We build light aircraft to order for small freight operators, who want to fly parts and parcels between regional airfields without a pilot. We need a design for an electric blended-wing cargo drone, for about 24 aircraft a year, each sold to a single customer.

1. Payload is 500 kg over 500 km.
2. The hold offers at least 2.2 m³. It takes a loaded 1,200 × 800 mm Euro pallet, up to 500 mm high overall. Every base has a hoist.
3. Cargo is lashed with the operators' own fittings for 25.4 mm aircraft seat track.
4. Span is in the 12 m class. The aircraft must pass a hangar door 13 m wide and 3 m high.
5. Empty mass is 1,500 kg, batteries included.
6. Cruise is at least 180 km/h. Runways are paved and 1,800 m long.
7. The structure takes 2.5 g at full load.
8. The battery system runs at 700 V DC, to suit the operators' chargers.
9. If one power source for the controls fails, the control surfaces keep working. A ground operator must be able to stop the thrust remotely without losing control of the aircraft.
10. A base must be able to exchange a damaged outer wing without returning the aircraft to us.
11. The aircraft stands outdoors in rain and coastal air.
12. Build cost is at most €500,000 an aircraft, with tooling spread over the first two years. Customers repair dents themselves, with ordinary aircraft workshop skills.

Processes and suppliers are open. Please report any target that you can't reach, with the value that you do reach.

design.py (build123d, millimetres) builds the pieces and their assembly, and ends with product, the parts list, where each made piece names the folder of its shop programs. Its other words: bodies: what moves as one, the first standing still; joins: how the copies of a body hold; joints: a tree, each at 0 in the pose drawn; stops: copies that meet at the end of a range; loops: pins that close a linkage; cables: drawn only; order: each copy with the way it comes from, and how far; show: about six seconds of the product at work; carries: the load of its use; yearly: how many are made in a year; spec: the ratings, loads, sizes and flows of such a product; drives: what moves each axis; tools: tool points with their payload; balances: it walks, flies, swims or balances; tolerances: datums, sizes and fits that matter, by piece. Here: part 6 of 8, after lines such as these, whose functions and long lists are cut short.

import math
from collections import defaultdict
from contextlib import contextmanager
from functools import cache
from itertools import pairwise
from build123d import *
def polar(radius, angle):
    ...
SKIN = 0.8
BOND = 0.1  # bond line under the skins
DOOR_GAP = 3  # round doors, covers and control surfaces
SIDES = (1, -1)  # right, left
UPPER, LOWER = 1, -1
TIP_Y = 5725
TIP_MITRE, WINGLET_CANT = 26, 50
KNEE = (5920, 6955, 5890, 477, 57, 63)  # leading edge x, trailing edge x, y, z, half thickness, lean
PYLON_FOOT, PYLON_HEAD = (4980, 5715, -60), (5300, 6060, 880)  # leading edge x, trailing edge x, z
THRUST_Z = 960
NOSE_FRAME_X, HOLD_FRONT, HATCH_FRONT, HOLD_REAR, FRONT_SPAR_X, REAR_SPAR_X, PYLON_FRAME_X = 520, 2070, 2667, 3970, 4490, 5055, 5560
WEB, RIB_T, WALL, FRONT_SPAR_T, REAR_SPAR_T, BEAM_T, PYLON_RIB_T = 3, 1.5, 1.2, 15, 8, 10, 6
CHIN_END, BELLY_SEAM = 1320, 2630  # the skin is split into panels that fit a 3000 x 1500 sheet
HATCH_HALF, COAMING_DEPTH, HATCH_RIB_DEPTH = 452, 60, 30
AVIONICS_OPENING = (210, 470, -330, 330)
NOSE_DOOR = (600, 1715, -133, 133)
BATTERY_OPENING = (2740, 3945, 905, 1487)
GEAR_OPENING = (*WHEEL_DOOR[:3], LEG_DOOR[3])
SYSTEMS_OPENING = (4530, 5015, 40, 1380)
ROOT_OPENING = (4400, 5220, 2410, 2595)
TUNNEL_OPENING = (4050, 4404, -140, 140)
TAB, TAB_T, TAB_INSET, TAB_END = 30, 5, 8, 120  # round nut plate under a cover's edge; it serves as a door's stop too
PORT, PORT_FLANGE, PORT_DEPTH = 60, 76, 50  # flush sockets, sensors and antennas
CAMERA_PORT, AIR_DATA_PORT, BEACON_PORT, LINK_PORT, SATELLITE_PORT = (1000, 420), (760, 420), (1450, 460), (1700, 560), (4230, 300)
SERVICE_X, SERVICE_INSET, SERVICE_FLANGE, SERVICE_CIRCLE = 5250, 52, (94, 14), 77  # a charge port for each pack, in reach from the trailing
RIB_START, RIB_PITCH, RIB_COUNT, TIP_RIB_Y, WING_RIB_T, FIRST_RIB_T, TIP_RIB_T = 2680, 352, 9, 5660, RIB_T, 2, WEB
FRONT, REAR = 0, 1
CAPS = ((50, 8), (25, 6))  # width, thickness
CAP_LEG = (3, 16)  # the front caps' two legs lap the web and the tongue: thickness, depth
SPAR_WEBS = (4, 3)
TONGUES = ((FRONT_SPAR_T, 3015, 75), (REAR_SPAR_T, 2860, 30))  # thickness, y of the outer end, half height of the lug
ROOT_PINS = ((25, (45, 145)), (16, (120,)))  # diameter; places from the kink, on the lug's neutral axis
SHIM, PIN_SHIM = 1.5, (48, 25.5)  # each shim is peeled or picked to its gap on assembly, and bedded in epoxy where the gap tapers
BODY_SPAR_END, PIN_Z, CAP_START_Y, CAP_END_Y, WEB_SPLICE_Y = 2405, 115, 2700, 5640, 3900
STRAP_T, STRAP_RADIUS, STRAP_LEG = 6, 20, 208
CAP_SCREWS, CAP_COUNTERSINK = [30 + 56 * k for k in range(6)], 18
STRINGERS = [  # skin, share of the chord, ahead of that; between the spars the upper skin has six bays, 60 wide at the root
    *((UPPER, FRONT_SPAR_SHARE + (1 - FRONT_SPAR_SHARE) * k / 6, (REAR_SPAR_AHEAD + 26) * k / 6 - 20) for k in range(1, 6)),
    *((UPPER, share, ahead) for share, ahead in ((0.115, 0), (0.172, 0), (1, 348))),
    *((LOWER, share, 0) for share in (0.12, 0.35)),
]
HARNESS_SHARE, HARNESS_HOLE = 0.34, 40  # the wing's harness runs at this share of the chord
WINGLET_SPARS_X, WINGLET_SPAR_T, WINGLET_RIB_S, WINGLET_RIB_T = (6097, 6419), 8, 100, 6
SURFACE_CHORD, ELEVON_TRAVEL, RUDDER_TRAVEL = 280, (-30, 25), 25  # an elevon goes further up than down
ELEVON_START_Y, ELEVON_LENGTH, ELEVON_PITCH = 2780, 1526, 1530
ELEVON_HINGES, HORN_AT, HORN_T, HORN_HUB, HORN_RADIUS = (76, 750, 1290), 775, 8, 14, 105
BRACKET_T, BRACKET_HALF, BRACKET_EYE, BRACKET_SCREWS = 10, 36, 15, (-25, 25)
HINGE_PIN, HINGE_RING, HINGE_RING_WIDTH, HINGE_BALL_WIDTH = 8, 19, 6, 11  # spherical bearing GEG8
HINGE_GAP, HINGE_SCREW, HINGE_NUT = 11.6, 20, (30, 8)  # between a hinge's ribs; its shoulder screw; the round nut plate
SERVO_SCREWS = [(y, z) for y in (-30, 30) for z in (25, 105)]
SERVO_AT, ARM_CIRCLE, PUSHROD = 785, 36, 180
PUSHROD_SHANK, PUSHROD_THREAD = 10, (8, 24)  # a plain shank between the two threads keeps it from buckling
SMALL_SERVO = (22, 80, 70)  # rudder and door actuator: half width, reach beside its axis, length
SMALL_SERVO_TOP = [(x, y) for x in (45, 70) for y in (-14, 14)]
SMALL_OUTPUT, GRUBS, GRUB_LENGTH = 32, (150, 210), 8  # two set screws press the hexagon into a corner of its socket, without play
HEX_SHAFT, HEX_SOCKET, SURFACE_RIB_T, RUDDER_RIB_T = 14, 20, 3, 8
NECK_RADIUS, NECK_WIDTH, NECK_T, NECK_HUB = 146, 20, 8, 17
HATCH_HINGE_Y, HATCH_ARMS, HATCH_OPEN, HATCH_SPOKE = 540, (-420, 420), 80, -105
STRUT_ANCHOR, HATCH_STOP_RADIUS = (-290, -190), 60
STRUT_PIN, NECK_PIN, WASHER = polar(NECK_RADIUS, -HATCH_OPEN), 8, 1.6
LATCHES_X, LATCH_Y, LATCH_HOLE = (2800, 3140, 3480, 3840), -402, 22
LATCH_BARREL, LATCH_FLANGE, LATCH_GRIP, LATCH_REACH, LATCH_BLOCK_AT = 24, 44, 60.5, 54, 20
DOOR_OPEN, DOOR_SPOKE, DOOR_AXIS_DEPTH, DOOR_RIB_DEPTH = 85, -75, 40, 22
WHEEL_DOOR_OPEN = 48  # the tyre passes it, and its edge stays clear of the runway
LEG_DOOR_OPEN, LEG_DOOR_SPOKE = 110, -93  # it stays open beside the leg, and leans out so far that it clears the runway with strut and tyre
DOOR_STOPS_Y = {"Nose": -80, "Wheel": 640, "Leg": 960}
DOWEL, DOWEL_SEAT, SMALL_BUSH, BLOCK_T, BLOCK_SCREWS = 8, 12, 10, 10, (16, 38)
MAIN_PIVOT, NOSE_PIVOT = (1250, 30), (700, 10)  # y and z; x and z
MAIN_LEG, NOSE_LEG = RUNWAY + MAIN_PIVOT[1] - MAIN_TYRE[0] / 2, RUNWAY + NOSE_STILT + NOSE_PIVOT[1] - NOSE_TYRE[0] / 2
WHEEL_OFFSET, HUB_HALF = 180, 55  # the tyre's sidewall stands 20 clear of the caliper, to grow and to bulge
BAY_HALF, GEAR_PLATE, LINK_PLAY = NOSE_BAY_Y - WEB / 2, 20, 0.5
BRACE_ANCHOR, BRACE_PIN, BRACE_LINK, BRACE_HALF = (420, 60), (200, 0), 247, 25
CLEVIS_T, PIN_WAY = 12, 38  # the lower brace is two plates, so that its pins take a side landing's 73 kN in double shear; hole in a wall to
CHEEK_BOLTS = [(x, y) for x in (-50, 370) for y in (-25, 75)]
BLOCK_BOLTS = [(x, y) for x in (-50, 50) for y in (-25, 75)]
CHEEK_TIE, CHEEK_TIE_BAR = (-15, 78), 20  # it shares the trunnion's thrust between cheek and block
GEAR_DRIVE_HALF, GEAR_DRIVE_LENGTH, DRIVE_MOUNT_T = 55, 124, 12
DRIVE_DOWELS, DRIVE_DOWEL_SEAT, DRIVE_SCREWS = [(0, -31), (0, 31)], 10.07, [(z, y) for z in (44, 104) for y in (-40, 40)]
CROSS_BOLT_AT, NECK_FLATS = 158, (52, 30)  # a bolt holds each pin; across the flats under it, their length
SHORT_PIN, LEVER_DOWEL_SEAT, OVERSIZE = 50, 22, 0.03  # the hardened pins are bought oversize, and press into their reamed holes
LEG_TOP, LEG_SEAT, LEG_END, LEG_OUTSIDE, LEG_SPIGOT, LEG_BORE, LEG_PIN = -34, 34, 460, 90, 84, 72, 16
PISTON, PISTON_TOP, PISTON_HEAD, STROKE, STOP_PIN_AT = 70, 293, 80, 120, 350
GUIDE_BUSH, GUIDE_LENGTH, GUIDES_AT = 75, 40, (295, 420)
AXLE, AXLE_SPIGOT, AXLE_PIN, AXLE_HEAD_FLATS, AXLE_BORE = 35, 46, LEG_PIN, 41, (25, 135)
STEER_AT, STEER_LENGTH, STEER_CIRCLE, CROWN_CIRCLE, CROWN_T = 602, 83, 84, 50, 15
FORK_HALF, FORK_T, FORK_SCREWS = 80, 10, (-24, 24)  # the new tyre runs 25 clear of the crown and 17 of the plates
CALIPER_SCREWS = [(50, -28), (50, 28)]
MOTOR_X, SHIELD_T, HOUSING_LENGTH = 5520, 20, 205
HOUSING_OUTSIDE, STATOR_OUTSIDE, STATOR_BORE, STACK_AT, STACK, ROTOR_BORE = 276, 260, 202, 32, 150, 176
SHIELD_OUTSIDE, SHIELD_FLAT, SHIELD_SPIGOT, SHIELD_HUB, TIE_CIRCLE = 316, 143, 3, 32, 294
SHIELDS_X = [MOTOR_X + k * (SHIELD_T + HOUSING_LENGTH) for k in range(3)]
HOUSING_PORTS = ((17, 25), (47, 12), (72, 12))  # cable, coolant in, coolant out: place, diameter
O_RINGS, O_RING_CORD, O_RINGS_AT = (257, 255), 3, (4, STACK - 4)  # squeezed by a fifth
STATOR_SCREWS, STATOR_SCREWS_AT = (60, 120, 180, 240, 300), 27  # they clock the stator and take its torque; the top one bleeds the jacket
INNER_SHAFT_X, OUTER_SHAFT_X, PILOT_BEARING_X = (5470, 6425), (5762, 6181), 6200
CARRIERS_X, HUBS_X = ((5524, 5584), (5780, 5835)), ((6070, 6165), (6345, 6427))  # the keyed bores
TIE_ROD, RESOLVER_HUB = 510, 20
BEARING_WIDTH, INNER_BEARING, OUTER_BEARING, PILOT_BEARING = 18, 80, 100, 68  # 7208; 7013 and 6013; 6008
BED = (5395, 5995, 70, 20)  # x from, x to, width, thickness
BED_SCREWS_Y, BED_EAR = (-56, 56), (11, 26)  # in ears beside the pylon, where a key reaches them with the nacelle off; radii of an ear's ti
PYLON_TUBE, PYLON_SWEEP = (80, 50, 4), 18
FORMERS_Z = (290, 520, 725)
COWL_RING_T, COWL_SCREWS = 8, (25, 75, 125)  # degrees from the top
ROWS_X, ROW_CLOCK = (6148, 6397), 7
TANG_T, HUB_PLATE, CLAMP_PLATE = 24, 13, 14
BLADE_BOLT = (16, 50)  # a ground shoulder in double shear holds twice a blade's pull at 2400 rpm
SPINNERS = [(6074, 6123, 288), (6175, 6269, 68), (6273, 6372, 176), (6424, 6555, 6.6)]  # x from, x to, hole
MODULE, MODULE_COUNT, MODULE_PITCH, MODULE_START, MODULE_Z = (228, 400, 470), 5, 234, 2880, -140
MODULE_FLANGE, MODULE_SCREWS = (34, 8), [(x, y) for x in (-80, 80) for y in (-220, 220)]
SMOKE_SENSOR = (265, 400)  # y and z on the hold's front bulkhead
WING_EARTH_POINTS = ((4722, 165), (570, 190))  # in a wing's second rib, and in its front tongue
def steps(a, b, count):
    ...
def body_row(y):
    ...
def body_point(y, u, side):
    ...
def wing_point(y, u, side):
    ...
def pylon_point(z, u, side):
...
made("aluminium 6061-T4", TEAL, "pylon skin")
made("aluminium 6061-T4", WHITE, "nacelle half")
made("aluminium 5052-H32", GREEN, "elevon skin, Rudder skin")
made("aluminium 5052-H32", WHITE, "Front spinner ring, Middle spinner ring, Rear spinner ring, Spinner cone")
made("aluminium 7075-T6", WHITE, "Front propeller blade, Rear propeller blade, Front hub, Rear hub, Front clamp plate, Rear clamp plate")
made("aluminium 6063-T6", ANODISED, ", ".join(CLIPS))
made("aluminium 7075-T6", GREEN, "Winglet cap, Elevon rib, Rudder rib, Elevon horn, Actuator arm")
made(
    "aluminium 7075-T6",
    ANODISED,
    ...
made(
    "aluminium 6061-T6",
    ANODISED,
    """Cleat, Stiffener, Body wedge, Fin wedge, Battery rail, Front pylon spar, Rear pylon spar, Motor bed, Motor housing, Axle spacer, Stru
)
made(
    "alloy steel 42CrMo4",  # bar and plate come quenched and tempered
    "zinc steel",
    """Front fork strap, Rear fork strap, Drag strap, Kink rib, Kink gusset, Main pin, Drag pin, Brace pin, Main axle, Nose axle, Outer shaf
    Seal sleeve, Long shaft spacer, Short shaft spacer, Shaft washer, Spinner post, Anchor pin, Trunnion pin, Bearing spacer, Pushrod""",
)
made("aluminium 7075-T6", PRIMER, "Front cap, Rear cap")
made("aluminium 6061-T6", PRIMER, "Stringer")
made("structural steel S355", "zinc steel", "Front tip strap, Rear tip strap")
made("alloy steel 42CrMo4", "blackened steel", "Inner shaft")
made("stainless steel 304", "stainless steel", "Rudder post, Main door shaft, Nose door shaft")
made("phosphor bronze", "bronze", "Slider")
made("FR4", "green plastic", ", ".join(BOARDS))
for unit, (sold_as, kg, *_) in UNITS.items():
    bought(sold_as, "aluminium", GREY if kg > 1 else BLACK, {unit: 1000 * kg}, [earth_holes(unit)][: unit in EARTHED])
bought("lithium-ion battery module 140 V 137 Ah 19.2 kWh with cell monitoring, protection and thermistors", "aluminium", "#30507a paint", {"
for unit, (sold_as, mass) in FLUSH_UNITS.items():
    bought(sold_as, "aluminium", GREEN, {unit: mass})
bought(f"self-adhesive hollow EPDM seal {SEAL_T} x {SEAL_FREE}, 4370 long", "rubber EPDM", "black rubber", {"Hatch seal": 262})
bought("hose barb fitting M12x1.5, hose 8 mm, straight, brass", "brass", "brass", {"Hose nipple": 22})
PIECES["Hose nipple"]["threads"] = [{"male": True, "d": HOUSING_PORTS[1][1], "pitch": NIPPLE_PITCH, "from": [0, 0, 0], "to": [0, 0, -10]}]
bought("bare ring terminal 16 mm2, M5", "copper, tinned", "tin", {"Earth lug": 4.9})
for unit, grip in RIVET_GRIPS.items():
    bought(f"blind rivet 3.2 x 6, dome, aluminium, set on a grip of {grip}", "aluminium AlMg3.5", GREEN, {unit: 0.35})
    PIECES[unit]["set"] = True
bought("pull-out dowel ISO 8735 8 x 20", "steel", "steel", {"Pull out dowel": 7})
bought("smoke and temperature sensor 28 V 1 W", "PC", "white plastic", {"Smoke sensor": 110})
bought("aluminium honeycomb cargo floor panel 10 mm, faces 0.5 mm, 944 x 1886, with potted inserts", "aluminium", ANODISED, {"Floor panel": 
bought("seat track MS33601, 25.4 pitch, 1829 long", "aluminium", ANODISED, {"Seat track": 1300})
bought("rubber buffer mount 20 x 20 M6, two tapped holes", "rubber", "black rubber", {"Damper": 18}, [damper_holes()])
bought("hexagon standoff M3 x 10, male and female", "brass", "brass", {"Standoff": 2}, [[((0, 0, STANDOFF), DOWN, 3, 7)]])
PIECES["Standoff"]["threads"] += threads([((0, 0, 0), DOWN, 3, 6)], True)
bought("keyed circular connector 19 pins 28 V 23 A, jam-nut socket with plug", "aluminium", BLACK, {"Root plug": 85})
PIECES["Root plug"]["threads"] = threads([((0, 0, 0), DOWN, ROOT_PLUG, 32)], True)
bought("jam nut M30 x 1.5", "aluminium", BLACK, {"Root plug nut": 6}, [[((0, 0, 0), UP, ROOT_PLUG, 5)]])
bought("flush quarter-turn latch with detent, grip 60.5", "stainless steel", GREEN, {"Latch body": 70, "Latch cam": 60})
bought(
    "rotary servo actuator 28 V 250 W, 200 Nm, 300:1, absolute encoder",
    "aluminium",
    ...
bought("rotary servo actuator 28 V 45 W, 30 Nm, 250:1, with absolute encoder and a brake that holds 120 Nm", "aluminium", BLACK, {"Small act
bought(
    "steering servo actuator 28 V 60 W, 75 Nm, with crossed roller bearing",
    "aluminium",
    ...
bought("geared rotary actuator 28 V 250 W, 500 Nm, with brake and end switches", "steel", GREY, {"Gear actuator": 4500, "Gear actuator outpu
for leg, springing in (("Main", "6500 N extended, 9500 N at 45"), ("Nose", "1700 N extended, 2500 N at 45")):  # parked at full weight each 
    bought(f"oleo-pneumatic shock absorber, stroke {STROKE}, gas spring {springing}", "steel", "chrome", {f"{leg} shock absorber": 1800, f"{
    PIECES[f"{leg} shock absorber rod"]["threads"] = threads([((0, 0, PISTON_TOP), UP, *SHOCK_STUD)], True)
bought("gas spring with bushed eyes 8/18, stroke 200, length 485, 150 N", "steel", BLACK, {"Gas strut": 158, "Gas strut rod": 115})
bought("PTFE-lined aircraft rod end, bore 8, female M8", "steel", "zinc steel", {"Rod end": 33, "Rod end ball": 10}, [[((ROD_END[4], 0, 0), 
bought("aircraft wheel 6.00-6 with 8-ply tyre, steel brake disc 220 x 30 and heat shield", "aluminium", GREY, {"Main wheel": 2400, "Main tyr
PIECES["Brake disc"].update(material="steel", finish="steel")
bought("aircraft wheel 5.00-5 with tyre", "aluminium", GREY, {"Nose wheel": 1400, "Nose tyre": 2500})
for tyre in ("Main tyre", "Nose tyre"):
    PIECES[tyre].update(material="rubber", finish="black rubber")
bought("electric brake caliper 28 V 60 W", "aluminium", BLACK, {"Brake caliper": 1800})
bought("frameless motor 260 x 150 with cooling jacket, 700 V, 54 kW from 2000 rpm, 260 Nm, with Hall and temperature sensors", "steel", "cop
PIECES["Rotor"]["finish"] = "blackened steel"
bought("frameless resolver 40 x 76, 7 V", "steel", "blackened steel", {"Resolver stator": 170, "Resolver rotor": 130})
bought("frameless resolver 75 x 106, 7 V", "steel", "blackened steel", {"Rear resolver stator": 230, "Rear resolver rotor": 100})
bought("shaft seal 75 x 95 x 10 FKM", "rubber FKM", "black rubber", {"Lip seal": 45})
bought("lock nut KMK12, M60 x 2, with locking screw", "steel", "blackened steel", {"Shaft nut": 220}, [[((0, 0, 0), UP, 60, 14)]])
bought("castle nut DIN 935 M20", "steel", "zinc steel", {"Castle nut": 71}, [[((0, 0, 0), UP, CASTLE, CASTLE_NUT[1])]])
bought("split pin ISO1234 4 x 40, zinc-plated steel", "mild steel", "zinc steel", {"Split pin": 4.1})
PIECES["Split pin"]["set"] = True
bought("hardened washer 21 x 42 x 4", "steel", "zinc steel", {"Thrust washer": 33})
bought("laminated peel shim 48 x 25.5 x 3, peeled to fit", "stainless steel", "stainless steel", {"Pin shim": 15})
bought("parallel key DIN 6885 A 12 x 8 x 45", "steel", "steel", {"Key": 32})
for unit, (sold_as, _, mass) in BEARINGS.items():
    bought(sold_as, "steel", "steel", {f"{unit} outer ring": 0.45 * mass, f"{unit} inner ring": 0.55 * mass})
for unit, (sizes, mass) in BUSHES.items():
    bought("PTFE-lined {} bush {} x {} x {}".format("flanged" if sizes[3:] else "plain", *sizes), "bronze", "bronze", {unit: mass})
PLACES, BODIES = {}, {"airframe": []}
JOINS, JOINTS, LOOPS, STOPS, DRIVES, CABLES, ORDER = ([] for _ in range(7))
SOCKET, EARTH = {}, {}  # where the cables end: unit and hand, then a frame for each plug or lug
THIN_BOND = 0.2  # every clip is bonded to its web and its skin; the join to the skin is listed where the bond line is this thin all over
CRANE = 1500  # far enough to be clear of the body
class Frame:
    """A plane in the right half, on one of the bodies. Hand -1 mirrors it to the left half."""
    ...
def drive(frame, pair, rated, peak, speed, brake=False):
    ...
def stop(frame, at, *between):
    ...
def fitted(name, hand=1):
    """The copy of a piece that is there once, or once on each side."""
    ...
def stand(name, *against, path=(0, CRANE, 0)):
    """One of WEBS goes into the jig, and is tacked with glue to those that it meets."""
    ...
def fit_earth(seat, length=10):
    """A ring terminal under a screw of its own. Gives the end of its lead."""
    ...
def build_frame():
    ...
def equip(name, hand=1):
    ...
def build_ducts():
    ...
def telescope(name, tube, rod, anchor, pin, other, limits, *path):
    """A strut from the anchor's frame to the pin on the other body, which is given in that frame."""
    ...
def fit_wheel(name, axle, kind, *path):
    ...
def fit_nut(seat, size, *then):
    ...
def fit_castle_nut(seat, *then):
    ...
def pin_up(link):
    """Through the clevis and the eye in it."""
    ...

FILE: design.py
def build_brace(name, bay, gear):
    """The cheek with the folding brace, and the actuator that turns its upper link. Gives the brace's free end."""
    cheek = bay.up(-CHEEK_Z - GEAR_PLATE / 2).lay("Gear cheek")
    bay.up(-CHEEK_Z, -1).put("Trunnion bush", -50, to=[cheek], by="press")
    bay.at((*BRACE_STOP, -BAY_HALF)).pin(LEG_PIN, SHORT_PIN, to=[cheek])  # down lock: the brace rests on it just past centre; the joint's range ends at centre
    anchor = bay.at((*BRACE_ANCHOR, -CHEEK_Z))
    anchor.put("Anchor pin")
    anchor.each("Countersunk screw M8x35", ANCHOR_SCREWS, -GEAR_PLATE, -1)
    span = Vector(BRACE_PIN) - Vector(BRACE_ANCHOR)
    fold = math.degrees(math.acos(span.length / 2 / BRACE_LINK))
    upper = bay.at((*BRACE_ANCHOR, -BRACE_Z), x=span.rotate(Axis.Z, -fold)).joint(f"{name} upper brace")
    lower = upper.at((BRACE_LINK, 0), x=polar(1, 2 * fold)).joint(f"{name} lower brace")
    lower.at((BRACE_LINK, 0)).loop(gear)
    link = upper.put("Upper brace")
    for bush, x in (("Brace bush", 0), ("Link bush", BRACE_LINK)):
        upper.at((x, 0, -GEAR_PLATE / 2)).put(bush, to=[link], by="press")
    for spot in DRIVE_DOWELS:
        upper.at((*spot, -GEAR_PLATE / 2)).pin(10, 2 * GEAR_PLATE, to=[link])
    for side in SIDES:
        lower.up(side * (LINK_GRIP - CLEVIS_T) / 2, -side).put("Lower brace", (-300, 0, 0))
    pin_up(lower)
    case = bay.at((*BRACE_ANCHOR, -LEVER_Z))
    drive(gear, case.unit("Gear actuator", "Gear actuator output", upper.up(GEAR_PLATE / 2), 30, (0, 300, 0)), 310, 400, 12, True)
    mount = case.at((GEAR_DRIVE_HALF + DRIVE_MOUNT_T / 2, 0), (1, 0, 0), UP)
    mount.put("Actuator mount", (0, -300, 0))
    mount.each("Cap screw M10x30", MOUNT_SCREWS, DRIVE_MOUNT_T / 2)
    mount.each("Cap screw M8x30", DRIVE_SCREWS, DRIVE_MOUNT_T / 2)
    SOCKET[name], SOCKET[name, "leg"] = case.plug(GEAR_PLUG), gear
    return lower.at((BRACE_LINK, 0))


def fit_out_bay(name, bay, gear, walls):
    """Cheek, block and tie each pass the bay's opening, and are bolted in one by one."""
    with bay.group("gear cheek", 100, (60, 0, 0), (0, -CRANE, 0)):
        brace = build_brace(name, bay, gear)
    with bay.group("trunnion block", -150, (60, 0, 0), (0, -CRANE, 0)):
        block = bay.up(CHEEK_Z + GEAR_PLATE / 2).lay("Trunnion block")
        bay.up(CHEEK_Z).put("Trunnion bush", -50, to=[block], by="press")
    for side, wall, bolts in zip(SIDES, walls, (BLOCK_BOLTS, CHEEK_BOLTS)):
        bay.each(f"Cap screw M10x{20 if wall <= WEB else 30}", bolts, side * (BAY_HALF + wall), side, 40)
    bay.at(CHEEK_TIE).put("Cheek tie", (0, 100, 0))  # faced to the width of its bay
    for side, wall in zip(SIDES, walls):
        bay.each("Cap screw M10x50", [CHEEK_TIE], side * (BAY_HALF + wall), side, 55)
    return brace


def door_open(name):
    return WHEEL_DOOR_OPEN if "wheel" in name else LEG_DOOR_OPEN if "leg" in name else DOOR_OPEN


def build_gear(name, bay, doors, walls):
    """walls: their thickness on the +Z and the -Z side."""
    gear = bay.joint(f"{name} gear", (-90, 0), after={door: door_open(door) for door in doors})
    leg = gear.at(z=(1, 0, 0), x=(0, 1, 0))
    foot = leg.up(0, -1).joint(f"{name} shock", (0, STROKE), "slide", after={**JOINTS[-1]["after"], gear.body: -90}).up(0, -1)
    shock, kind = JOINTS[-1], "Nose" if name == "nose" else "Main"
    brace = fit_out_bay(name, bay, gear, walls)
    with bay.group("landing gear", (0, -CRANE, 0)):
        trunnion = gear.put("Trunnion")
        cylinder = leg.put("Leg cylinder", to=[trunnion], by="press")
        for at in GUIDES_AT:
            leg.up(at).put("Guide bush", 250, to=[cylinder], by="press")
        shock["holds_by"] = leg.unit(f"{kind} shock absorber", f"{kind} shock absorber rod", foot, -380)
        leg.at((-60, 0, 0), (1, 0, 0)).pin(LEG_PIN, 120, 140, to=[trunnion])
        with foot.group("piston", 250):
            piston = foot.put(f"{kind} piston")
            slider = leg.at((0, 0, STOP_PIN_AT), (0, 1, 0), UP).put("Slider")
        leg.at((0, -LEG_OUTSIDE / 2, STOP_PIN_AT), (0, 1, 0)).pin(LEG_PIN, LEG_OUTSIDE, to=[cylinder, slider])
        for end in (0, STROKE):
            stop(foot, end, piston, slider)
        for spot in LEVER_DOWELS:
            gear.at((*spot, LEVER_DOWEL_SEAT - LEVER_Z - SHORT_PIN)).pin(LEG_PIN, SHORT_PIN, -100, to=[trunnion])
        lever = gear.up(-BRACE_Z).lay("Gear lever", -100)
        gear.at((*BRACE_PIN, -LEVER_Z - GEAR_PLATE)).put("Link bush", -50, to=[lever], by="press")
        gear.each("Cap screw M8x30", LEVER_SCREWS, -LEVER_Z - GEAR_PLATE, -1)
        if name == "nose":
            fork = foot.joint("steering", (-30, 30), after=shock["after"])
            drive(fork, foot.up(STEER_AT).unit("Steering actuator", "Steering actuator output", fork.up(STEER_AT)), 75, 100, 30)
            SOCKET["Steering"] = foot.up(STEER_AT).plug(STEER_PLUG)
            foot.each("Cap screw M6x20", STEER_SCREWS, STEER_AT - 12, -1, 40)
            fork.up(CROWN_AT + CROWN_T / 2).put("Fork crown")
            fork.each("Countersunk screw M8x35", circle_of(CROWN_CIRCLE, 4), CROWN_AT + CROWN_T)
            axle = fork.at((0, 0, NOSE_LEG), (0, 1, 0), UP)
            for side in SIDES:
                axle.up(side * (FORK_HALF + FORK_T / 2), side).put("Fork plate")
                axle.each("Cap screw M8x30", [(CROWN_AT + CROWN_T / 2 - NOSE_LEG, y) for y in FORK_SCREWS], side * (FORK_HALF + FORK_T), side)
            fit_wheel(name, axle, "Nose", (400, 0, 0))
            for side in SIDES:
                axle.up(side * HUB_HALF, side).put("Axle spacer", (55, 0, 0), 100)
            axle.put("Nose axle", -250)
            fit_castle_nut(axle.up(FORK_HALF + FORK_T))
        else:
            axle = foot.at((0, 0, MAIN_LEG), (1, 0, 0), (0, -1, 0))
            axle.put("Main axle", to=[piston], by="press")
            axle.at((-LEG_OUTSIDE / 2, 0, 0), (1, 0, 0)).pin(AXLE_PIN, LEG_OUTSIDE, to=[piston])
            fit_wheel(name, axle.up(WHEEL_OFFSET), "Main", 250)
            fit_castle_nut(axle.up(WHEEL_OFFSET + HUB_HALF))
            axle.put("Brake caliper", (250, 0, 0))
            axle.each("Cap screw M10x30", CALIPER_SCREWS, CALIPER_BACK, -1)
            SOCKET["Brake", bay.hand] = axle.plug(BRAKE_PLUG)
    for side, seat in zip(SIDES, (NECK_FLATS[0] / 2, LEG_SEAT)):  # with these pins and the brace's drawn the leg comes out; the nose leg makes a quarter turn
        gear.up(0, side).put("Trunnion pin", 130, (0, -600 * side, 0))
        across = gear.at((0, 0, side * CROSS_BOLT_AT), (-1, 0, 0))
        across.up(-seat, -1).put("Cap screw M8x80", 90)
        across.up(seat).put("Lock nut M8", 30, (-600, 0, 0))
    pin_up(brace)


def clamp_shaft(output):
    for mouth, inward, *_ in grub_holes(HEX_SHAFT / 2 + GRUB_LENGTH):
        output.at(mouth, -Vector(inward), UP).put(f"Set screw M6x{GRUB_LENGTH}", 30)


def build_door_drive(kind, hand, name):
    neck = DOORS[kind]
    hinge = Frame(neck.plane, hand)
    door = hinge.joint(name, (0, door_open(name)))
    servo, shaft = hinge.within(neck.servo()), door.within(neck.servo())
    with hinge.group("door drive", (0, 600, 0)):
        drive(door, servo.unit("Small actuator", "Small actuator output", shaft), 30, 40, 30, True)
        post = shaft.put("Nose door shaft" if kind == "Nose" else "Main door shaft")
        clamp_shaft(shaft)
        arms = [door.up(neck.way * at).lay(f"{kind} door {end} arm", neck.way * neck.length, to=[post]) for end, at in zip(("front", "rear"), neck.arms)]
        shaft.up(neck.length - DOWEL_SEAT).put("Pull out dowel", to=[post], by="press")
        with servo.group("door bearing", 50):
            block = hinge.up(neck.way * (neck.length + DOOR_GAP + BLOCK_T / 2)).lay("Door bearing block")
            servo.up(neck.length + DOOR_GAP).put("Small bush", to=[block], by="press")
    hinge.at((-SMALL_SERVO[0] - neck.wall, 0), (-1, 0, 0), (0, -1, 0)).each("Cap screw M5x10", [(x, neck.way * z) for x, z in neck.screws()], travel=30)
    SOCKET[name] = servo.plug(SMALL_PLUG)
    return Frame(hand=hand, body=name), arms

def build_hatch_hinges():
    hinge = Frame(HATCH.plane)
    hatch = hinge.joint("cargo hatch", (0, HATCH_OPEN), after={f"latch {k + 1}": 90 for k in range(len(LATCHES_X))})
    words, arms = JOINTS[-1], []
    for end, at in zip(("front", "rear"), HATCH.arms):
        arm, beam = hatch.up(HATCH.way * at), hinge.up(HATCH.way * at + NECK_T / 2 + WASHER)
        beam.up(NECK_T / 2).lay("Hinge beam", (0, 600, 0), to=["Hold wall-1"])
        screw = beam.at(HATCH_STOP, DOWN).put("Cap screw M6x10")
        beam.up(0, -1).put(f"Washer M{NECK_PIN}")
        arms.append(arm.lay(f"Hatch {end} arm", -20, (0, 600, 0)))
        beam.up(0, -1).pivot(NECK_PIN, 10)
        beam.at(STRUT_ANCHOR, DOWN).put("Strut spacer")
        anchor = beam.at((*STRUT_ANCHOR, -NECK_T - WASHER - STRUT_EYE / 2 - 0.2))
        words["holds_by"] = telescope(f"{end} strut", "Gas strut", "Gas strut rod", anchor, Vector(STRUT_PIN) - Vector(STRUT_ANCHOR), hatch, (-30, 166), -30, (0, 600, 0))
        beam.at(STRUT_ANCHOR, DOWN).pivot(NECK_PIN, 30)
        arm.at((*STRUT_PIN, -NECK_T / 2), DOWN).pivot(NECK_PIN, 20)
        stop(hatch, HATCH_OPEN, arms[-1], screw)
    stand("Roof beam", "Hold wall")
    stand("Coaming", "Roof beam", "Hold rear bulkhead")
    JOINS.extend([f"Hinge beam-{k}", "Coaming-1", "glue"] for k in (1, 2))
    Frame().put("Hatch seal", 100, to=["Coaming-1", "Coaming-2", "Roof beam-1", "Hold rear bulkhead-1"])
    return arms


def depth_under(plane, spots, side, bond=BOND / 4):
    """How far under a plane that touches the skin a flat face must lie, to be bonded inside."""
    rise = lambda p: side * (p.Z - inner_z(p.X, p.Y, side, SKIN + bond))
    return max(rise(plane.from_local_coords(spot)) for spot in spots) * abs(plane.z_dir.Z)


def close_hatch(arms):
    bar = lambda name, others: Frame(WEBS[name].plane(), body="cargo hatch").lay(name, (0, 300, 0), to=others)
    stringers = [bar(f"Hatch {side} stringer", arms) for side in ("latch", "hinge")]
    ribs = [bar(f"Hatch {end} rib", stringers) for end in ("front", "middle", "rear")]
    hatch = Frame(body="cargo hatch")
    seats = [hatch.at(plane.offset(-LATCH_BLOCK_AT).origin, (plane.z_dir.X, 0, plane.z_dir.Z), (0, -1, 0)) for plane in LATCH_PLANES]
    blocks = [seat.put("Latch block", to=stringers[:1]) for seat in seats]
    latches = []
    for k, (plane, block) in enumerate(zip(LATCH_PLANES, blocks)):
        seat = hatch.within(plane).up(-depth_under(plane, circle_of(LATCH_FLANGE, 8), UPPER))
        pair = [seat.place("Latch body"), seat.joint(f"latch {k + 1}", (0, 90)).place("Latch cam")]
        JOINTS[-1]["holds_by"] = pair
        out_of_the_fork = plane.z_dir.cross(Vector(0, 50, 0))
        latches.append(hatch.step(pair, [plane.z_dir * -5, out_of_the_fork, -150, (0, 300, 0), CRANE], [block]))
    lid = hatch.put("Cargo hatch", 400, to=[*arms, *stringers, *ribs, *latches])
    stop(hatch, 0, lid, "Hatch seal-1")


def build_motor():
    line = Frame(Plane((0, 0, THRUST_Z), DOWN, (1, 0, 0)))
    inner = line.up(ROWS_X[REAR]).joint("rear propeller").up(-ROWS_X[REAR])
    outer = line.up(ROWS_X[FRONT], -1).joint("front propeller").up(ROWS_X[FRONT], -1)
    shafts, motors = [], []
    with line.group("motor", (-400, 0, 0)):
        line.up(SHIELDS_X[1]).put("Middle shield")
        for motor, turning, end, shaft_name, way in ((REAR, outer, "Rear", "Outer shaft", 1), (FRONT, inner, "Front", "Inner shaft", -1)):
            stack = SHIELDS_X[motor] + SHIELD_T + STACK_AT
            with line.group("rotor shaft", 1000 * way):
                shafts.append(turning.up(SHAFTS_X[motor][0]).put(shaft_name))
                fit_key(turning, motor, 0)
                with line.group("rotor", -300):
                    drum = turning.up(CARRIERS_X[motor][0]).put(f"{end} rotor carrier")
                    rotor = turning.up(stack).put("Rotor", 200, to=[drum])
                if motor == REAR:
                    line.up(OUTER_SHAFT_X[0]).bearing("Floating bearing", outer.body, -100, [None, shafts[-1]])
            with line.group("stator", 600 * way):
                line.up(SHIELDS_X[motor] + SHIELD_T).put("Motor housing")
                with line.group("stator jacket", -200):
                    drive(turning, [line.up(stack).put("Stator"), rotor], 260, 375, 2400 * 6)
                    for bore, at, end_way in zip(O_RINGS, O_RINGS_AT, (-1, 1)):
                        line.up(stack + at).put(f"O-ring {bore}x{O_RING_CORD}", 30 * end_way)
                for mouth, inward, *_ in stator_screw_holes(stack + STATOR_SCREWS_AT, 6, 8):  # set in thread sealant
                    line.at(mouth, -Vector(inward), UP).put("Cap screw M6x12", 40)
                for at, _ in HOUSING_PORTS[1:]:  # set in thread sealant
                    line.at((HOUSING_OUTSIDE / 2, 0, stack - STACK_AT + at), (1, 0, 0)).put("Hose nipple")
            face = line.up(SHIELDS_X[2] + SHIELD_T if motor == REAR else SHIELDS_X[0], -way)
            face.put(f"{end} shield", -300)
            for k in (1, 0):
                face.up(k * BEARING_WIDTH - SHIELD_HUB).bearing(f"{shaft_name} bearing", turning.body, -300, [None, shafts[-1]])
            motors.append(face.up(-SHIELD_HUB, -1))
        sleeve = outer.up(SLEEVE_X).put("Seal sleeve", 250)
        tail, head = motors
        cap = tail.put("Seal cap", 250)
        resolver = SEAL_CAP_T - REAR_RESOLVER[2]
        tail.up(resolver - SEAL[2]).put("Lip seal", 250, to=[cap], by="press")
        outer.up(SLEEVE_X + resolver).put("Rear resolver rotor", 250, to=[sleeve], by="press")
        tail.up(resolver).put("Rear resolver stator", 250, to=[cap], by="press")
        tail.each("Cap screw M5x35", cap_screws(OUTER_BEARING), SEAL_CAP_T)
        cap = head.put("Resolver cap", 250)
        head.up(CAP_T - RESOLVER[2]).put("Resolver stator", 250, to=[cap], by="press")
        head.each("Cap screw M5x25", cap_screws(INNER_BEARING), CAP_T)
        for motor, (seat, size) in enumerate(((head.up(CAP_T), RESOLVER), (tail.up(SEAL_CAP_T), REAR_RESOLVER))):
            SOCKET["Resolver", motor] = seat.at((size[1] / 2 - 4, 0))
        nose = inner.up(SHIELDS_X[0] - SHIELD_HUB, -1)
        nose.put("Resolver rotor")
        nose.up(RESOLVER_HUB + 3).put("Shaft washer")
        nose.each("Cap screw M8x20", SHAFT_SCREWS, RESOLVER_HUB + 6)
        for end, x, way in zip(("Front", "Rear"), COWL_RINGS_X, (-1, 1)):
            line.up(x).put(f"{end} cowl ring", 600 * way)
        line.each(f"Threaded rod M8x{TIE_ROD}", TIE_RODS, (sum(COWL_RINGS_X) - TIE_ROD) / 2, -1, TIE_ROD + 20)
        for x, way in zip(COWL_RINGS_X, (-1, 1)):
            line.each("Lock nut M8", TIE_RODS, x + way * COWL_RING_T / 2, way)
    Frame().each("Countersunk screw M8x35", [(x + SHIELD_T / 2, y) for x in SHIELDS_X for y in BED_SCREWS_Y], BED_Z, -1, 40)
    return outer, inner


def fit_key(shaft, motor, number):
    shaft.at((SHAFTS[motor] / 2, 0, SHAFTS_X[motor][0] + keys_at(motor)[number]), (1, 0, 0), UP).put("Key", 50)


def build_pylon():
    with Frame().group("pylon", pylon_plane(FRONT).z_dir * 600):
        bed = Frame().at((BED[0], 0, BED_Z + BED[3] / 2)).put("Motor bed")
        spars = [Frame(pylon_plane(tube)).put(f"{end} pylon spar", -100, to=[bed], by="weld") for tube, end in enumerate(("Front", "Rear"))]
        formers = [
            Frame().at((PYLON_FOOT[0], 0, z)).put(f"{name} pylon former", pylon_plane(FRONT).z_dir * -1000, to=spars)
            for name, z in zip(("Upper", "Middle", "Lower"), FORMERS_Z[::-1])
        ]
        spots = [(p.X, p.Z) for tube in (FRONT, REAR) for p in pylon_bolts(tube)]
        Frame(Plane.XZ).each("Crush sleeve", spots, -PYLON_TUBE[1] / 2)
    Frame(Plane.XZ).each("Cap screw M10x80", spots, PYLON_RIB_FACE, 1, 100)
    Frame(Plane.XZ).each("Lock nut M10", spots, -PYLON_RIB_FACE, -1)
    return formers


def fit_hub(turning, row, end):
    hub = turning.up(ROWS_X[row]).put(f"{end} hub")
    for spot in blade_bolts(row):
        turning.at((*spot, ROWS_X[row] + BLADE_BOLT[1] - HUB_PLATE - TANG_T / 2), DOWN).pivot(*BLADE_BOLT)
    turning.up(SPINNERS[2 * row][1], -1).put(f"{end} spinner ring", to=[hub])


def fit_blades(turning, row, end):
    """A key holds each bolt through the open front of the spinner ring while its nut is tightened."""
    disc_plane = turning.up(ROWS_X[row])
    turning.step([disc_plane.at(x=spot).place(f"{end} propeller blade") for spot in blade_bolts(row)], [100])
    disc_plane.put(f"{end} clamp plate", 400)
    for spot in blade_bolts(row):
        fit_nut(disc_plane.at((*spot, TANG_T / 2 + CLAMP_PLATE), x=(-spot[1], spot[0])), 12)


def build_propeller(outer, inner):
    """The front row is bolted up while the nacelle is off. The rear row is bolted up on the bench, and goes on and off as one."""
    fit_key(outer, REAR, 1)
    with outer.group("hub", 500):
        fit_hub(outer, FRONT, "Front")
    outer.up(HUBS_X[FRONT][1]).put("Shaft nut", 400)
    fit_blades(outer, FRONT, "Front")
    inner.up(CARRIERS_X[0][1]).put("Long shaft spacer", 900)
    outer.up(PILOT_BEARING_X).bearing("Pilot bearing", inner.body, 300, [None, "Inner shaft-1"])
    inner.up(PILOT_BEARING_X + 15).put("Short shaft spacer", 300)
    outer.up(SPINNERS[1][1], -1).put("Middle spinner ring", -300)
    outer.each("Cap screw M5x10", SPINNER_SCREWS, SPINNERS[1][1])
    fit_key(inner, FRONT, 1)
    with inner.group("rear row", 500):
        fit_hub(inner, REAR, "Rear")
        fit_blades(inner, REAR, "Rear")
    inner.up(HUBS_X[1][1]).put("Spinner post")
    inner.up(SPINNERS[3][1], -1).put("Spinner cone", -200)
    inner.up(SPINNERS[3][1]).put("Button screw M6x16")


def panel_at(x, y, side):
    """The fixed panel that is bonded over a point of the body's frame."""
    if side == LOWER:
        openings = (*COVERS.values(), NOSE_DOOR, GEAR_OPENING)
        if any(x0 < x < x1 and y0 < abs(y) < y1 for x0, x1, y0, y1 in openings):
            return None
        rows = (("chin", CHIN_END), ("front belly", BELLY_SEAM), ("middle belly", HOLD_REAR), ("rear belly", REAR_SPAR_X), ("tail belly", math.inf))
    elif on_spine(x, y):
        rows = (("Front spine", HATCH_FRONT), ("spine side" if abs(y) > HATCH_HALF else None, HOLD_REAR), ("Rear spine", FRONT_SPAR_X), ("tail spine", math.inf))
    else:
        rows = (("nose shoulder", HOLD_FRONT), ("middle shoulder", HOLD_REAR), ("rear shoulder", REAR_SPAR_X), ("tail shoulder", math.inf))
    name = next(name for name, end in rows if x < end)
    return name and fitted(name, 1 if y >= 0 else -1)


def strap_at(x, y, side):
    names = [name for name, (_, level, (x0, x1, y0, y1)) in BUTT_STRAPS.items() if level == side and x0 < x < x1 and y0 < abs(y) < y1]
    return names and fitted(names[0], 1 if y >= 0 else -1)


def fit_clips(name, hand, sheet, under):
    """Bonds them to their web, and enters them under their skins."""
    for side, out in sorted({(seat.side, tuple(listed(seat.out))) for seat in clips(name)}):
        row = [seat for seat in clips(name) if seat.side == side and seat.out.dot(Vector(out)) > 0]
        copies = [Frame(seat.plane, hand).place(seat.name, True) for seat in row]
        Frame(hand=hand).step(copies, [Vector(out) * 2 + (0, 0, side * 30)])
        for seat, copy in zip(row, copies):
            JOINS.append([copy, sheet, "glue"])
            if seat.sag < THIN_BOND and name in WEBS:
                under[seat.skin.replace(HANDS[1], HANDS[hand])].append(copy)
    for seat in riveted_clips(name):
        Frame(seat.rivets[1], hand).put("Web rivet", 20)


def rivet_skin(name, hand):
    for head in skin_rivets()[fitted(name)]:
        Frame(head, hand).put("Skin rivet", 20)


def tab_plane(screw):
    """Where the skin is curved, the tab's rim seats on it."""
    rim = [(TAB_INSET + x, y) for x, y in circle_of(TAB - 1, 16)]
    return screw.offset(-max(depth_under(screw, rim, LOWER, 0), depth_under(screw, [(TAB_INSET, 0)], LOWER, BOND / 2)) - TAB_T / 2)


COVERS = {"Avionics cover": AVIONICS_OPENING, "battery cover": BATTERY_OPENING, "systems cover": SYSTEMS_OPENING, "Tunnel cover": TUNNEL_OPENING, "root cover": ROOT_OPENING}
PORTS = [  # the right and the left unit, and where it sits
    (("Camera", "Radar altimeter"), on_belly(*CAMERA_PORT)),
    (("Air data sensor",) * 2, on_belly(*AIR_DATA_PORT)),
    (("Link antenna", "Beacon"), on_belly(*BEACON_PORT)),  # this antenna is the transponder's
    (("Link antenna",) * 2, on_belly(*LINK_PORT)),
    (("Satellite antenna",) * 2, on_back(*SATELLITE_PORT)),
]


def fit_port(units, plane, hand, side, skin):
    seat = Frame(plane, hand).up(-depth_under(plane, circle_of(PORT_FLANGE, 24), side))
    seat.put(units[hand < 0], -100, to=[skin])
    SOCKET[units[-1], hand] = seat.plug(PORT_PLUG)


def screw_down(frame, screws):
    for screw in screws:
        frame.within(screw).put("Button screw M5x6")


def fit_nose_strip(name, frame, skins, path=((0, -400, 0),)):
    return frame.within(nose_plane(name)).put(name, (0, -3, -1), *path, to=skins)


def fit_wedges(surface, frame, skin):
    """They are laid on the skin that is there first."""
    return [frame.within(seat).put(name, (0, 100, 0), to=[skin]) for name, seat in wedge_seats(surface)]


def back_seams(side, under):
    """Straps and strips go on before the skins of that side, and are entered under them."""
    for name, (_, level, (x0, x1, y0, y1)) in BUTT_STRAPS.items():
        for hand in SIDES[: 1 + name[0].islower()] if level == side else ():
            strap_copy = Frame(hand=hand).put(name, side * CRANE, to=under[fitted(name, hand)])
            for skin in sorted({panel_at(x, hand * y, side) for x in steps(x0 + 1, x1 - 1, 9) for y in (y0 + 1, y1 - 1)}):
                under[skin].append(strap_copy)
    for name, (surface, y0, y1) in NOSE_STRIPS.items():
        for hand in SIDES if side == UPPER and surface is body_point else ():
            lower, upper = (sorted({panel_at(body_row(y)[0] + 1, hand * y, level) for y in steps(y0 + 100, y1 - 100, 12)}) for level in (LOWER, UPPER))
            strip = fit_nose_strip(name, Frame(hand=hand), lower)
            for skin in upper:
                under[skin].append(strip)
    for surface, skin in ((tail_point, "tail spine"), (body_point, "tail shoulder")):
        for hand in SIDES if side == UPPER else ():
            under[fitted(skin, hand)] += fit_wedges(surface, Frame(hand=hand), fitted("tail belly", hand))


def skin_body():
    under = defaultdict(list)
    for name in CLIPPED:
        for hand in SIDES:
            fit_clips(name, hand, fitted(name, hand), under)
    lower = ("chin", "front belly", "middle belly", "rear belly", "tail belly")
    for name in (*lower, "nose shoulder", "middle shoulder", "rear shoulder", "tail shoulder", "Front spine", "spine side", "Rear spine", "tail spine"):
        side = LOWER if name in lower else UPPER
        if name in ("chin", "nose shoulder"):
            back_seams(side, under)
        for hand in SIDES[: 1 + name[0].islower()]:
            path = [(0, 0, 20), (0, 60, 0), CRANE] if name == "tail spine" else [side * CRANE]
            with Frame(hand=hand).group(name.lower(), *path):
                skin = Frame(hand=hand).put(name, to=under[fitted(name, hand)])
                for half in SIDES:
                    for cover_name, opening in COVERS.items():
                        for screw in cover_screws(opening) if half > 0 or cover_name[0].islower() else ():
                            edge = screw.from_local_coords((TAB_INSET + 10, 0))
                            if panel_at(edge.X, half * edge.Y, LOWER) == skin:
                                Frame(tab_plane(screw), half).put("Cover tab", -100, to=[skin])
                    for units, plane in PORTS:
                        if plane.z_dir.Z * side > 0 and panel_at(plane.origin.X, half * plane.origin.Y, side) == skin:
                            fit_port(units, plane, half, side, skin)
            rivet_skin(name, hand)


def hang_door(kind, name, frame, arms):
    """The actuator pulls the door's free edge against its stops, and brakes it there."""
    ends = zip(NOSE_DOOR, (-1, 1)) if kind == "Nose" else [(GEAR_OPENING[1], 1)]
    y, stops = DOOR_STOPS_Y[kind], []
    for x, way in ends:
        seat = Frame(tab_plane(*inside_of([on_belly(x, y, (way, 0, 0))])), frame.hand)
        stops.append(seat.put("Cover tab", -5, (-30, 0, 0), 100, to=[panel_at(x + way, frame.hand * y, LOWER)]))
    if kind == "Nose":
        arms = [*arms, frame.within(WEBS["Door stringer"].plane()).lay("Door stringer", (0, -400, 0))]
    leaf = frame.put(name, -400, to=arms)
    stop(frame, 0, leaf, stops[-1])


def build_elevon(hand, name, start):
    back, middle, axis = linkage()
    hinge = Frame(hinge_plane(), hand).up(start)
    elevon = hinge.joint(name, ELEVON_TRAVEL)
    with hinge.group("elevon", (400, 0, 0)):
        skin = elevon.put("elevon skin")
        beside = [(z, HINGE_GAP) for z in ELEVON_HINGES] + [(HORN_AT, HORN_T)]
        stations = [z + side * (width + SURFACE_RIB_T) / 2 for z, width in beside for side in SIDES] + [SURFACE_RIB_T / 2, ELEVON_LENGTH - SURFACE_RIB_T / 2]
        ribs = []
        for z in sorted(stations, key=lambda z: abs(z - HORN_AT)):  # each goes in dry, and takes its glue from the slot or the end beside it
            travel = math.copysign(ELEVON_LENGTH, z - HORN_AT)
            if z in stations[: 2 * len(ELEVON_HINGES) : 2]:
                with elevon.group("hinge rib", travel):
                    ribs.append(elevon.up(z).lay("Elevon rib", to=[skin]))
                    elevon.up(z + (SURFACE_RIB_T + HINGE_NUT[1]) / 2).lay("Hinge nut", to=ribs[-1:])
            else:
                ribs.append(elevon.up(z).lay("Elevon rib", travel, to=[skin]))
        elevon.up(HORN_AT).lay("Elevon horn", (0, 100, 0), to=ribs[:2])
    for z in ELEVON_HINGES:
        elevon.up(z + HINGE_GAP / 2 + SURFACE_RIB_T, -1).pivot(HINGE_PIN, HINGE_SCREW, 12, [(0, -100, 0)])

    servo = hinge.at((axis, middle, SERVO_AT))
    arm = servo.joint(f"{name} arm")
    drive(elevon, servo.unit("Elevon actuator", "Elevon actuator output", arm, (-20, 0, 0), (0, -300, 0)), 200, 250, 60)
    hinge.at((back, middle, SERVO_AT), (1, 0, 0)).each("Cap screw M6x16", SERVO_SCREWS, travel=30)
    SOCKET[name] = servo.plug(ELEVON_PLUG)
    face = HORN_AT - HORN_T / 2 - SERVO_AT
    arm.up(face + HORN_T / 2).lay("Actuator arm", (0, 200, 0))
    arm.each("Cap screw M6x20", circle_of(ARM_CIRCLE, 4), face, -1, 30)
    length = math.hypot(axis, middle)
    rod = arm.at((0, HORN_RADIUS, face - ROD_END[3] / 2), x=(-axis, -middle)).joint(f"{name} pushrod")
    rod.at((length, 0)).loop(elevon)
    ends = [(rod, arm.body), (rod.at((length, 0), x=(-1, 0, 0)), elevon.body)]
    with rod.group("pushrod", -60):
        rod.at(((length + PUSHROD) / 2, 0), (1, 0, 0)).put("Pushrod")
        for end, body in ends:
            end.at((ROD_END[4], 0), (1, 0, 0), (0, 1, 0)).put("Thin nut M8", -60)
            end.unit("Rod end", "Rod end ball", Frame(end.plane, hand, body), (-60, 0, 0))
    for end, body in ends:
        Frame(end.plane, hand, body).up(-ROD_END[3] / 2, -1).put("Cap screw M8x20")


def screw_tip_strap(spar, hand, holes, wall, length):
    for mouth, way, *_ in holes:
        Frame(tip_plane(spar), hand).at(mouth, -Vector(way)).up(wall).put(f"Cap screw M6x{length}", 25)


def build_winglet(hand, side, straps, tip_rib):
    spars = []
    for k, (end, x) in enumerate(zip(("Front", "Rear"), WINGLET_SPARS_X)):
        spars.append(Frame(Plane((x, TIP_Y), (0, 1, 0), (1, 0, 0)), hand).lay(f"{end} winglet spar", (0, 600, 0), to=[straps[k], tip_rib]))
        screw_tip_strap(k, hand, tip_strap_holes(k)[4:], WINGLET_SPAR_T, 16)
    hinge = Frame(rudder_plane(), hand)
    rudder = hinge.joint(f"{side} rudder", both(-RUDDER_TRAVEL))
    servo, post = (frame.at((0, 0, WINGLET_RIB_S), x=(-1, 0, 0)) for frame in (hinge, rudder))
    rib_copy = hinge.up(WINGLET_RIB_S + WINGLET_RIB_T / 2).lay("Winglet rib", (300, 0, 0), to=spars[1:])
    drive(rudder, servo.unit("Small actuator", "Small actuator output", post, -60), 30, 40, 60)
    servo.each("Cap screw M5x16", SMALL_SERVO_TOP, WINGLET_RIB_T)
    SOCKET[rudder.body] = servo.plug(SMALL_PLUG)
    with hinge.group("rudder", 100):
        shaft = post.put("Rudder post")
        ribs = [rudder.up(RUDDER_FOOT + z).lay("Rudder rib", 400, to=[shaft]) for z in (RUDDER_RIB_T / 2, RUDDER_LENGTH - RUDDER_RIB_T / 2)]
        rudder.up(RUDDER_FOOT).put("Rudder skin", 400, to=ribs)
        post.up(RUDDER_POST - DOWEL_SEAT).put("Pull out dowel", to=[shaft], by="press")
    clamp_shaft(post)
    with hinge.group("winglet cap", 100):
        cap_copy = hinge.up(WINGLET_HEIGHT - WINGLET_RIB_T / 2).lay("Winglet cap", to=spars)
        hinge.up(WINGLET_HEIGHT - WINGLET_RIB_T).put("Small bush", to=[cap_copy], by="press")
    return [*spars, rib_copy, cap_copy]


def build_wing(hand):
    side = HANDS[hand].lower()
    spars = [Frame(spar_plane(spar), hand) for spar in (FRONT, REAR)]
    fit_rib = lambda k, *path, **join: Frame(WING_RIBS[f"Wing rib {k}"].plane(), hand).lay(f"Wing rib {k}", *path, **join)
    above = (0, 400, 0)
    with spars[FRONT].group("outer wing", (600, 0, 0)):
        ribs = [fit_rib(1)]
        plug = Frame(hand=hand).at(harness_point(RIB_START + FIRST_RIB_T / 2, RIB_START), (0, 1, 0))
        plug.put("Root plug")
        plug.up(-FIRST_RIB_T, -1).put("Root plug nut")
        SOCKET["Root", hand] = plug.up(-32, -1), plug.up(30)
        tongues = [spar.lay(f"{end} tongue", (400, 0, 0), to=ribs) for spar, end in zip(spars, ("Front", "Rear"))]
        caps, webs = {}, [[], []]
        for level in (LOWER, UPPER):
            seats = [spar.within(cap_plane(k, level)) for k, spar in enumerate(spars)]
            packer = seats[FRONT].at((0, level * web_offset(FRONT), -CAP_LEG[1] / 2), (0, level, 0)).lay("Tongue packer", 30, to=tongues[:1])
            caps[level] = [seat.put(f"{end} cap", 300, to=[tongues[k], *webs[k]]) for k, (seat, end) in enumerate(zip(seats, ("Front", "Rear")))]
            seats[FRONT].each("Countersunk screw M8x35", [(x, 0) for x in CAP_SCREWS], CAPS[FRONT][1])
            JOINS.append([caps[level][FRONT], packer, "glue"])
            if level == LOWER:
                ribs += [fit_rib(k + 1, above, to=caps[LOWER]) for k in range(1, RIB_COUNT)]
                for k, (spar, end) in enumerate(zip(spars, ("Front", "Rear"))):
                    for part, others in (("inner", tongues[k : k + 1]), ("outer", [])):
                        webs[k].append(spar.up(web_offset(k)).lay(f"{end} {part} web", above, to=[caps[LOWER][k], *others]))
                    x = spar_x(k, WEB_SPLICE_Y)
                    spar.at((x, spar_middle(k, x), (TONGUES[k][0] - WEB) / 2)).lay("Web splice", above, to=webs[k])
        for level in (LOWER, UPPER):
            for (x, y, z), *_ in stitch_holes():
                spars[FRONT].within(cap_plane(FRONT, level)).at((x, level * y, z), (0, -level, 0)).put("Button screw M4x10", 30)
        straps = []
        for k, end in enumerate(("Front", "Rear")):
            straps.append(Frame(tip_plane(k), hand).lay(f"{end} tip strap", (300, 0, 0), to=webs[k][1:]))
            screw_tip_strap(k, hand, tip_strap_holes(k)[:4], SPAR_WEBS[k], 10)
        back, middle, _ = linkage()
        elevons = [(f"{side} outer elevon", ELEVON_PITCH), (f"{side} inner elevon", 0)]
        for name, start in elevons:
            BODIES[name] = []
            for z in ELEVON_HINGES:
                seat = Frame(hinge_plane(), hand).up(start + z)
                bracket = seat.lay("Hinge bracket", (300, 0, 0))
                seat.at((back - SPAR_WEBS[REAR], middle), (-1, 0, 0)).each("Cap screw M6x16", [(y, 0) for y in BRACKET_SCREWS], travel=35, then=[(-400, 0, 0)])
                seat.up(-HINGE_BALL_WIDTH / 2).bearing("Hinge bearing", name, 30, [bracket])
        half = Frame(hand=hand)
        ribs.append(fit_rib(RIB_COUNT + 1, -200, to=straps))
        (x, z), on_tongue = WING_EARTH_POINTS
        on_rib = half.at((x, RIBS_Y[1] - WING_RIB_T / 2, z), (0, -1, 0), DOWN)
        EARTH["Wing", hand] = fit_earth(on_rib, 16), fit_earth(spars[FRONT].at((*on_tongue, -FRONT_SPAR_T / 2), DOWN, (0, -1, 0)))
        on_rib.up(-WING_RIB_T, -1).put("Lock nut M5", 20)
        for name, sheet in zip(WING_RIBS, ribs):
            fit_clips(name, hand, sheet, {})
        stiffen = lambda level: [half.within(stringer_plane(row)).lay("Stringer", (0, -100, 0)) for row in STRINGERS if row[0] == level]
        under, skins = [*caps[LOWER], *stiffen(LOWER)], []
        for k, part, bay in ((1, "outer", ribs[4:]), (0, "inner", ribs[:4])):
            with half.group("lower skin", -400):
                skins.append(half.put(f"{part} lower skin", to=[*bay, *under, *skins]))
                for screw in elevon_cover_screws(k):
                    half.within(tab_plane(screw)).put("Cover tab", -100, to=skins[-1:])
            half.put(f"{part} elevon cover", -400)
            screw_down(half, elevon_cover_screws(k))
        for elevon in elevons:
            build_elevon(hand, *elevon)
        for y, sheet in zip(RIBS_Y[1:], ribs[1:]):
            half.at(harness_point(y), (0, 1, 0)).grommet(HARNESS_HOLE, wing_web(y).thickness, sheet)
        winglet = build_winglet(hand, side, straps, ribs[-1])
        strips = [fit_nose_strip(f"{part} nose strip", half, [skin]) for part, skin in zip(("outer", "inner"), skins)]
        under = [*caps[UPPER], *stiffen(UPPER)]
        skin = half.put("outer upper skin", 900, to=[*ribs[4:], *under, strips[0], *fit_wedges(wing_point, half, skins[0])])
        half.put("inner upper skin", 900, to=[*ribs[:4], *under, strips[1], skin])
        for level in ("lower", "upper"):
            rivet_skin(f"inner {level} skin", hand)
        laid = half.within(Plane(Rot(WINGLET_CANT, 0, 0)))
        with laid.group("winglet skin", -300):  # the skins of winglet and pylon are earthed by conductive epoxy on bared spots of their ribs
            outer_skin = laid.put("winglet outer skin", to=winglet)
            for screw in rudder_cover_screws():
                laid.within(screw.offset(-SKIN - BOND / 2 - TAB_T / 2)).put("Cover tab", -100, to=[outer_skin])
        upright = half.within(Plane(Rot(KNEE[5], 0, 0)))
        edges = [fit_nose_strip("winglet nose strip", upright, [outer_skin], [(0, -25, 0), (0, 0, 400)]), *fit_wedges(winglet_point, upright, outer_skin)]
        laid.put("winglet inner skin", (0, *polar(300, 90 + TIP_MITRE - WINGLET_CANT)), to=winglet + edges)
        laid.put("rudder cover", -300)
        screw_down(laid, rudder_cover_screws())
    for spar, name in enumerate(("Main pin", "Drag pin")):
        half_t = strap_seat(spar)
        for x in ROOT_PINS[spar][1]:
            eye = spars[spar].at((x, PIN_Z))
            head, way = (half_t + STRAP_T, -1) if spar == FRONT else (-half_t - STRAP_T, 1)
            way_out = (sum(ROOT_PINS[FRONT][1]) / 2 - x, 0, 0), (0, -400 * way, 0)  # through the root's opening
            for face in SIDES if spar == FRONT else ():
                eye.up(face * (half_t - SHIM / 2), way).put("Pin shim", *way_out)
            eye.up(head, way).put(name, -61, *way_out)
            if spar == FRONT:
                fit_castle_nut(eye.up(-head, way), *way_out)
            else:
                fit_nut(eye.up(half_t), 12, *way_out)


def finish(formers):
    for hand in SIDES:
        nacelle = Frame(hand=hand).up(THRUST_Z)
        nacelle.put("nacelle half", (0, 400, 0))
        for screw in (screw for x in COWL_RINGS_X for screw in cowl_screws(x)):
            nacelle.within(screw).put("Button screw M4x10")
        skin = Frame(hand=hand).put("pylon skin", (0, 60, 0), (0, 140, 20), to=formers)
        if hand > 0:
            formers = [*formers, fit_nose_strip("Pylon nose strip", Frame(), [skin]), *fit_wedges(pylon_point, Frame(), skin)]
        for k, x in enumerate(MODULES_X):
            seat = Frame(hand=hand).at((x, BATTERY_Y, MODULE_Z))
            seat.put("Battery module", -CRANE)
            seat.each("Cap screw M8x20", MODULE_SCREWS, 0, -1, 400)
            SOCKET["Module", hand, k] = [seat.plug(plug) for plug in MODULE_PLUGS]
    for name, opening in COVERS.items():
        for hand in SIDES[: 1 + name[0].islower()]:
            half = Frame(hand=hand)
            half.put(name, -400)
            screw_down(half, cover_screws(opening))
    for name, plane in (("Charge port", service_plane()), ("Service plug", pack_plane())):
        for hand in SIDES:
            seat = Frame(plane, hand)
            seat.put(name, 200)
            seat.each("Countersunk screw M6x25", circle_of(SERVICE_CIRCLE, 4))
            SOCKET[name, hand] = seat.plug(PORT_PLUG)

def build_aircraft():
    build_frame()
    for name in ("Power tray", "Cooling tray"):
        for hand in SIDES:
            equip(name, hand)
    build_ducts()
    equip("Tunnel tray")
    equip("Avionics tray")
    sensor = Frame(hand=-1).at((HOLD[0], *SMOKE_SENSOR), (1, 0, 0))
    sensor.put("Smoke sensor", to=["Hold front bulkhead-1"])
    SOCKET["Smoke"] = sensor.up(34)
    build_gear("nose", Frame(Plane((NOSE_PIVOT[0], 0, NOSE_PIVOT[1]), (1, 0, 0), (0, -1, 0))), ["nose door"], (WEB, WEB))
    doors = [("Nose", "Nose door", *build_door_drive("Nose", 1, "nose door"))]
    for hand, side in ((1, "right"), (-1, "left")):
        bay = Frame(Plane((sum(GEAR_BAY) / 2, *MAIN_PIVOT), (0, -1, 0), (-1, 0, 0)), hand)
        build_gear(side, bay, [f"{side} wheel door", f"{side} leg door"], (WEB, FRONT_SPAR_T))
        doors += [(kind, f"{kind.lower()} door", *build_door_drive(kind, hand, f"{side} {kind.lower()} door")) for kind in ("Wheel", "Leg")]
    close_hatch(build_hatch_hinges())
    for name, body in CLIPPED.items():
        if isinstance(body, BodyStringer) or name == "Body root rib":
            stand(name)
    formers = build_pylon()
    skin_body()
    for entry in doors:
        hang_door(*entry)
    shafts = build_motor()
    for hand in SIDES:
        build_wing(hand)
    build_propeller(*shafts)
    finish(formers)


build_aircraft()
PIECES["Spinner post"]["threads"] = threads([((0, 0, 0), DOWN, 16, -SPINNER_POST.start)], True)
for unit, blank, grip in (("Main pin", MAIN_PIN, PIN_GRIPS[FRONT]), ("Drag pin", DRAG_PIN, PIN_GRIPS[REAR]), ("Brace pin", LINK_BOLT, LINK_GRIP)):
    PIECES[unit]["threads"] = threads([((0, 0, grip), UP, size, end - grip) for size, end in blank.outside[-1:]], True)
PIECES["Inner shaft"]["threads"] = threads(inner_shaft_holes())
PIECES["Pushrod"]["threads"] = threads([((0, 0, 0), DOWN, *PUSHROD_THREAD), ((0, 0, -PUSHROD), UP, *PUSHROD_THREAD)], True)


# ---------------------------------------------------------------- cables and hoses

HIGH_VOLTAGE, LOW_VOLTAGE, EARTH_LEAD, COOLANT = "orange rubber", "black rubber", "green rubber", "blue rubber"
# Thin webs have grommets. In spars, beams, root fittings and the pylon the cables wear a braided sleeve; sleeves, ties and hose clips are not drawn


def cable(d, finish, hand, start, *route):
    """From a plug through corners to a plug. A bare number is a straight run of that length out of the plug beside it."""
    *route, end = route
    corners = [(start.body, start.point())]
    for k, spot in enumerate(route):
        frame = spot if isinstance(spot, Frame) else Frame(hand=hand).at(spot) if isinstance(spot, (tuple, Vector)) else (end if k else start).up(spot)
        corners.append((frame.body, frame.point()))
    corners.append((end.body, end.point()))
    legs = [b - a for (_, a), (_, b) in zip(corners, corners[1:])]
    through = [(*corners[0], legs[0])]
    for k, ((body, point), before, after) in enumerate(zip(corners[1:], legs, legs[1:])):
        room = min(before.length * (0.48 if k else 0.9), after.length * (0.48 if k < len(legs) - 2 else 0.9))
        run = min(max(4 * d * math.tan(math.radians(before.get_angle(after) / 2)), d), room)
        through += [(body, point - before.normalized() * run, before), (body, point + after.normalized() * run, after)]
    through.append((*corners[-1], legs[-1]))
    CABLES.append({"d": d, "finish": finish, "through": [[body, listed(point), listed(way.normalized())] for body, point, way in through]})


def along_x(way, dy, dz, *stations):
    return [(x, way[0] + dy, way[1] + dz) for x in stations]


def along_y(way, dx, dz, *stations):
    return [(way[0] + dx, y, way[1] + dz) for y in stations]
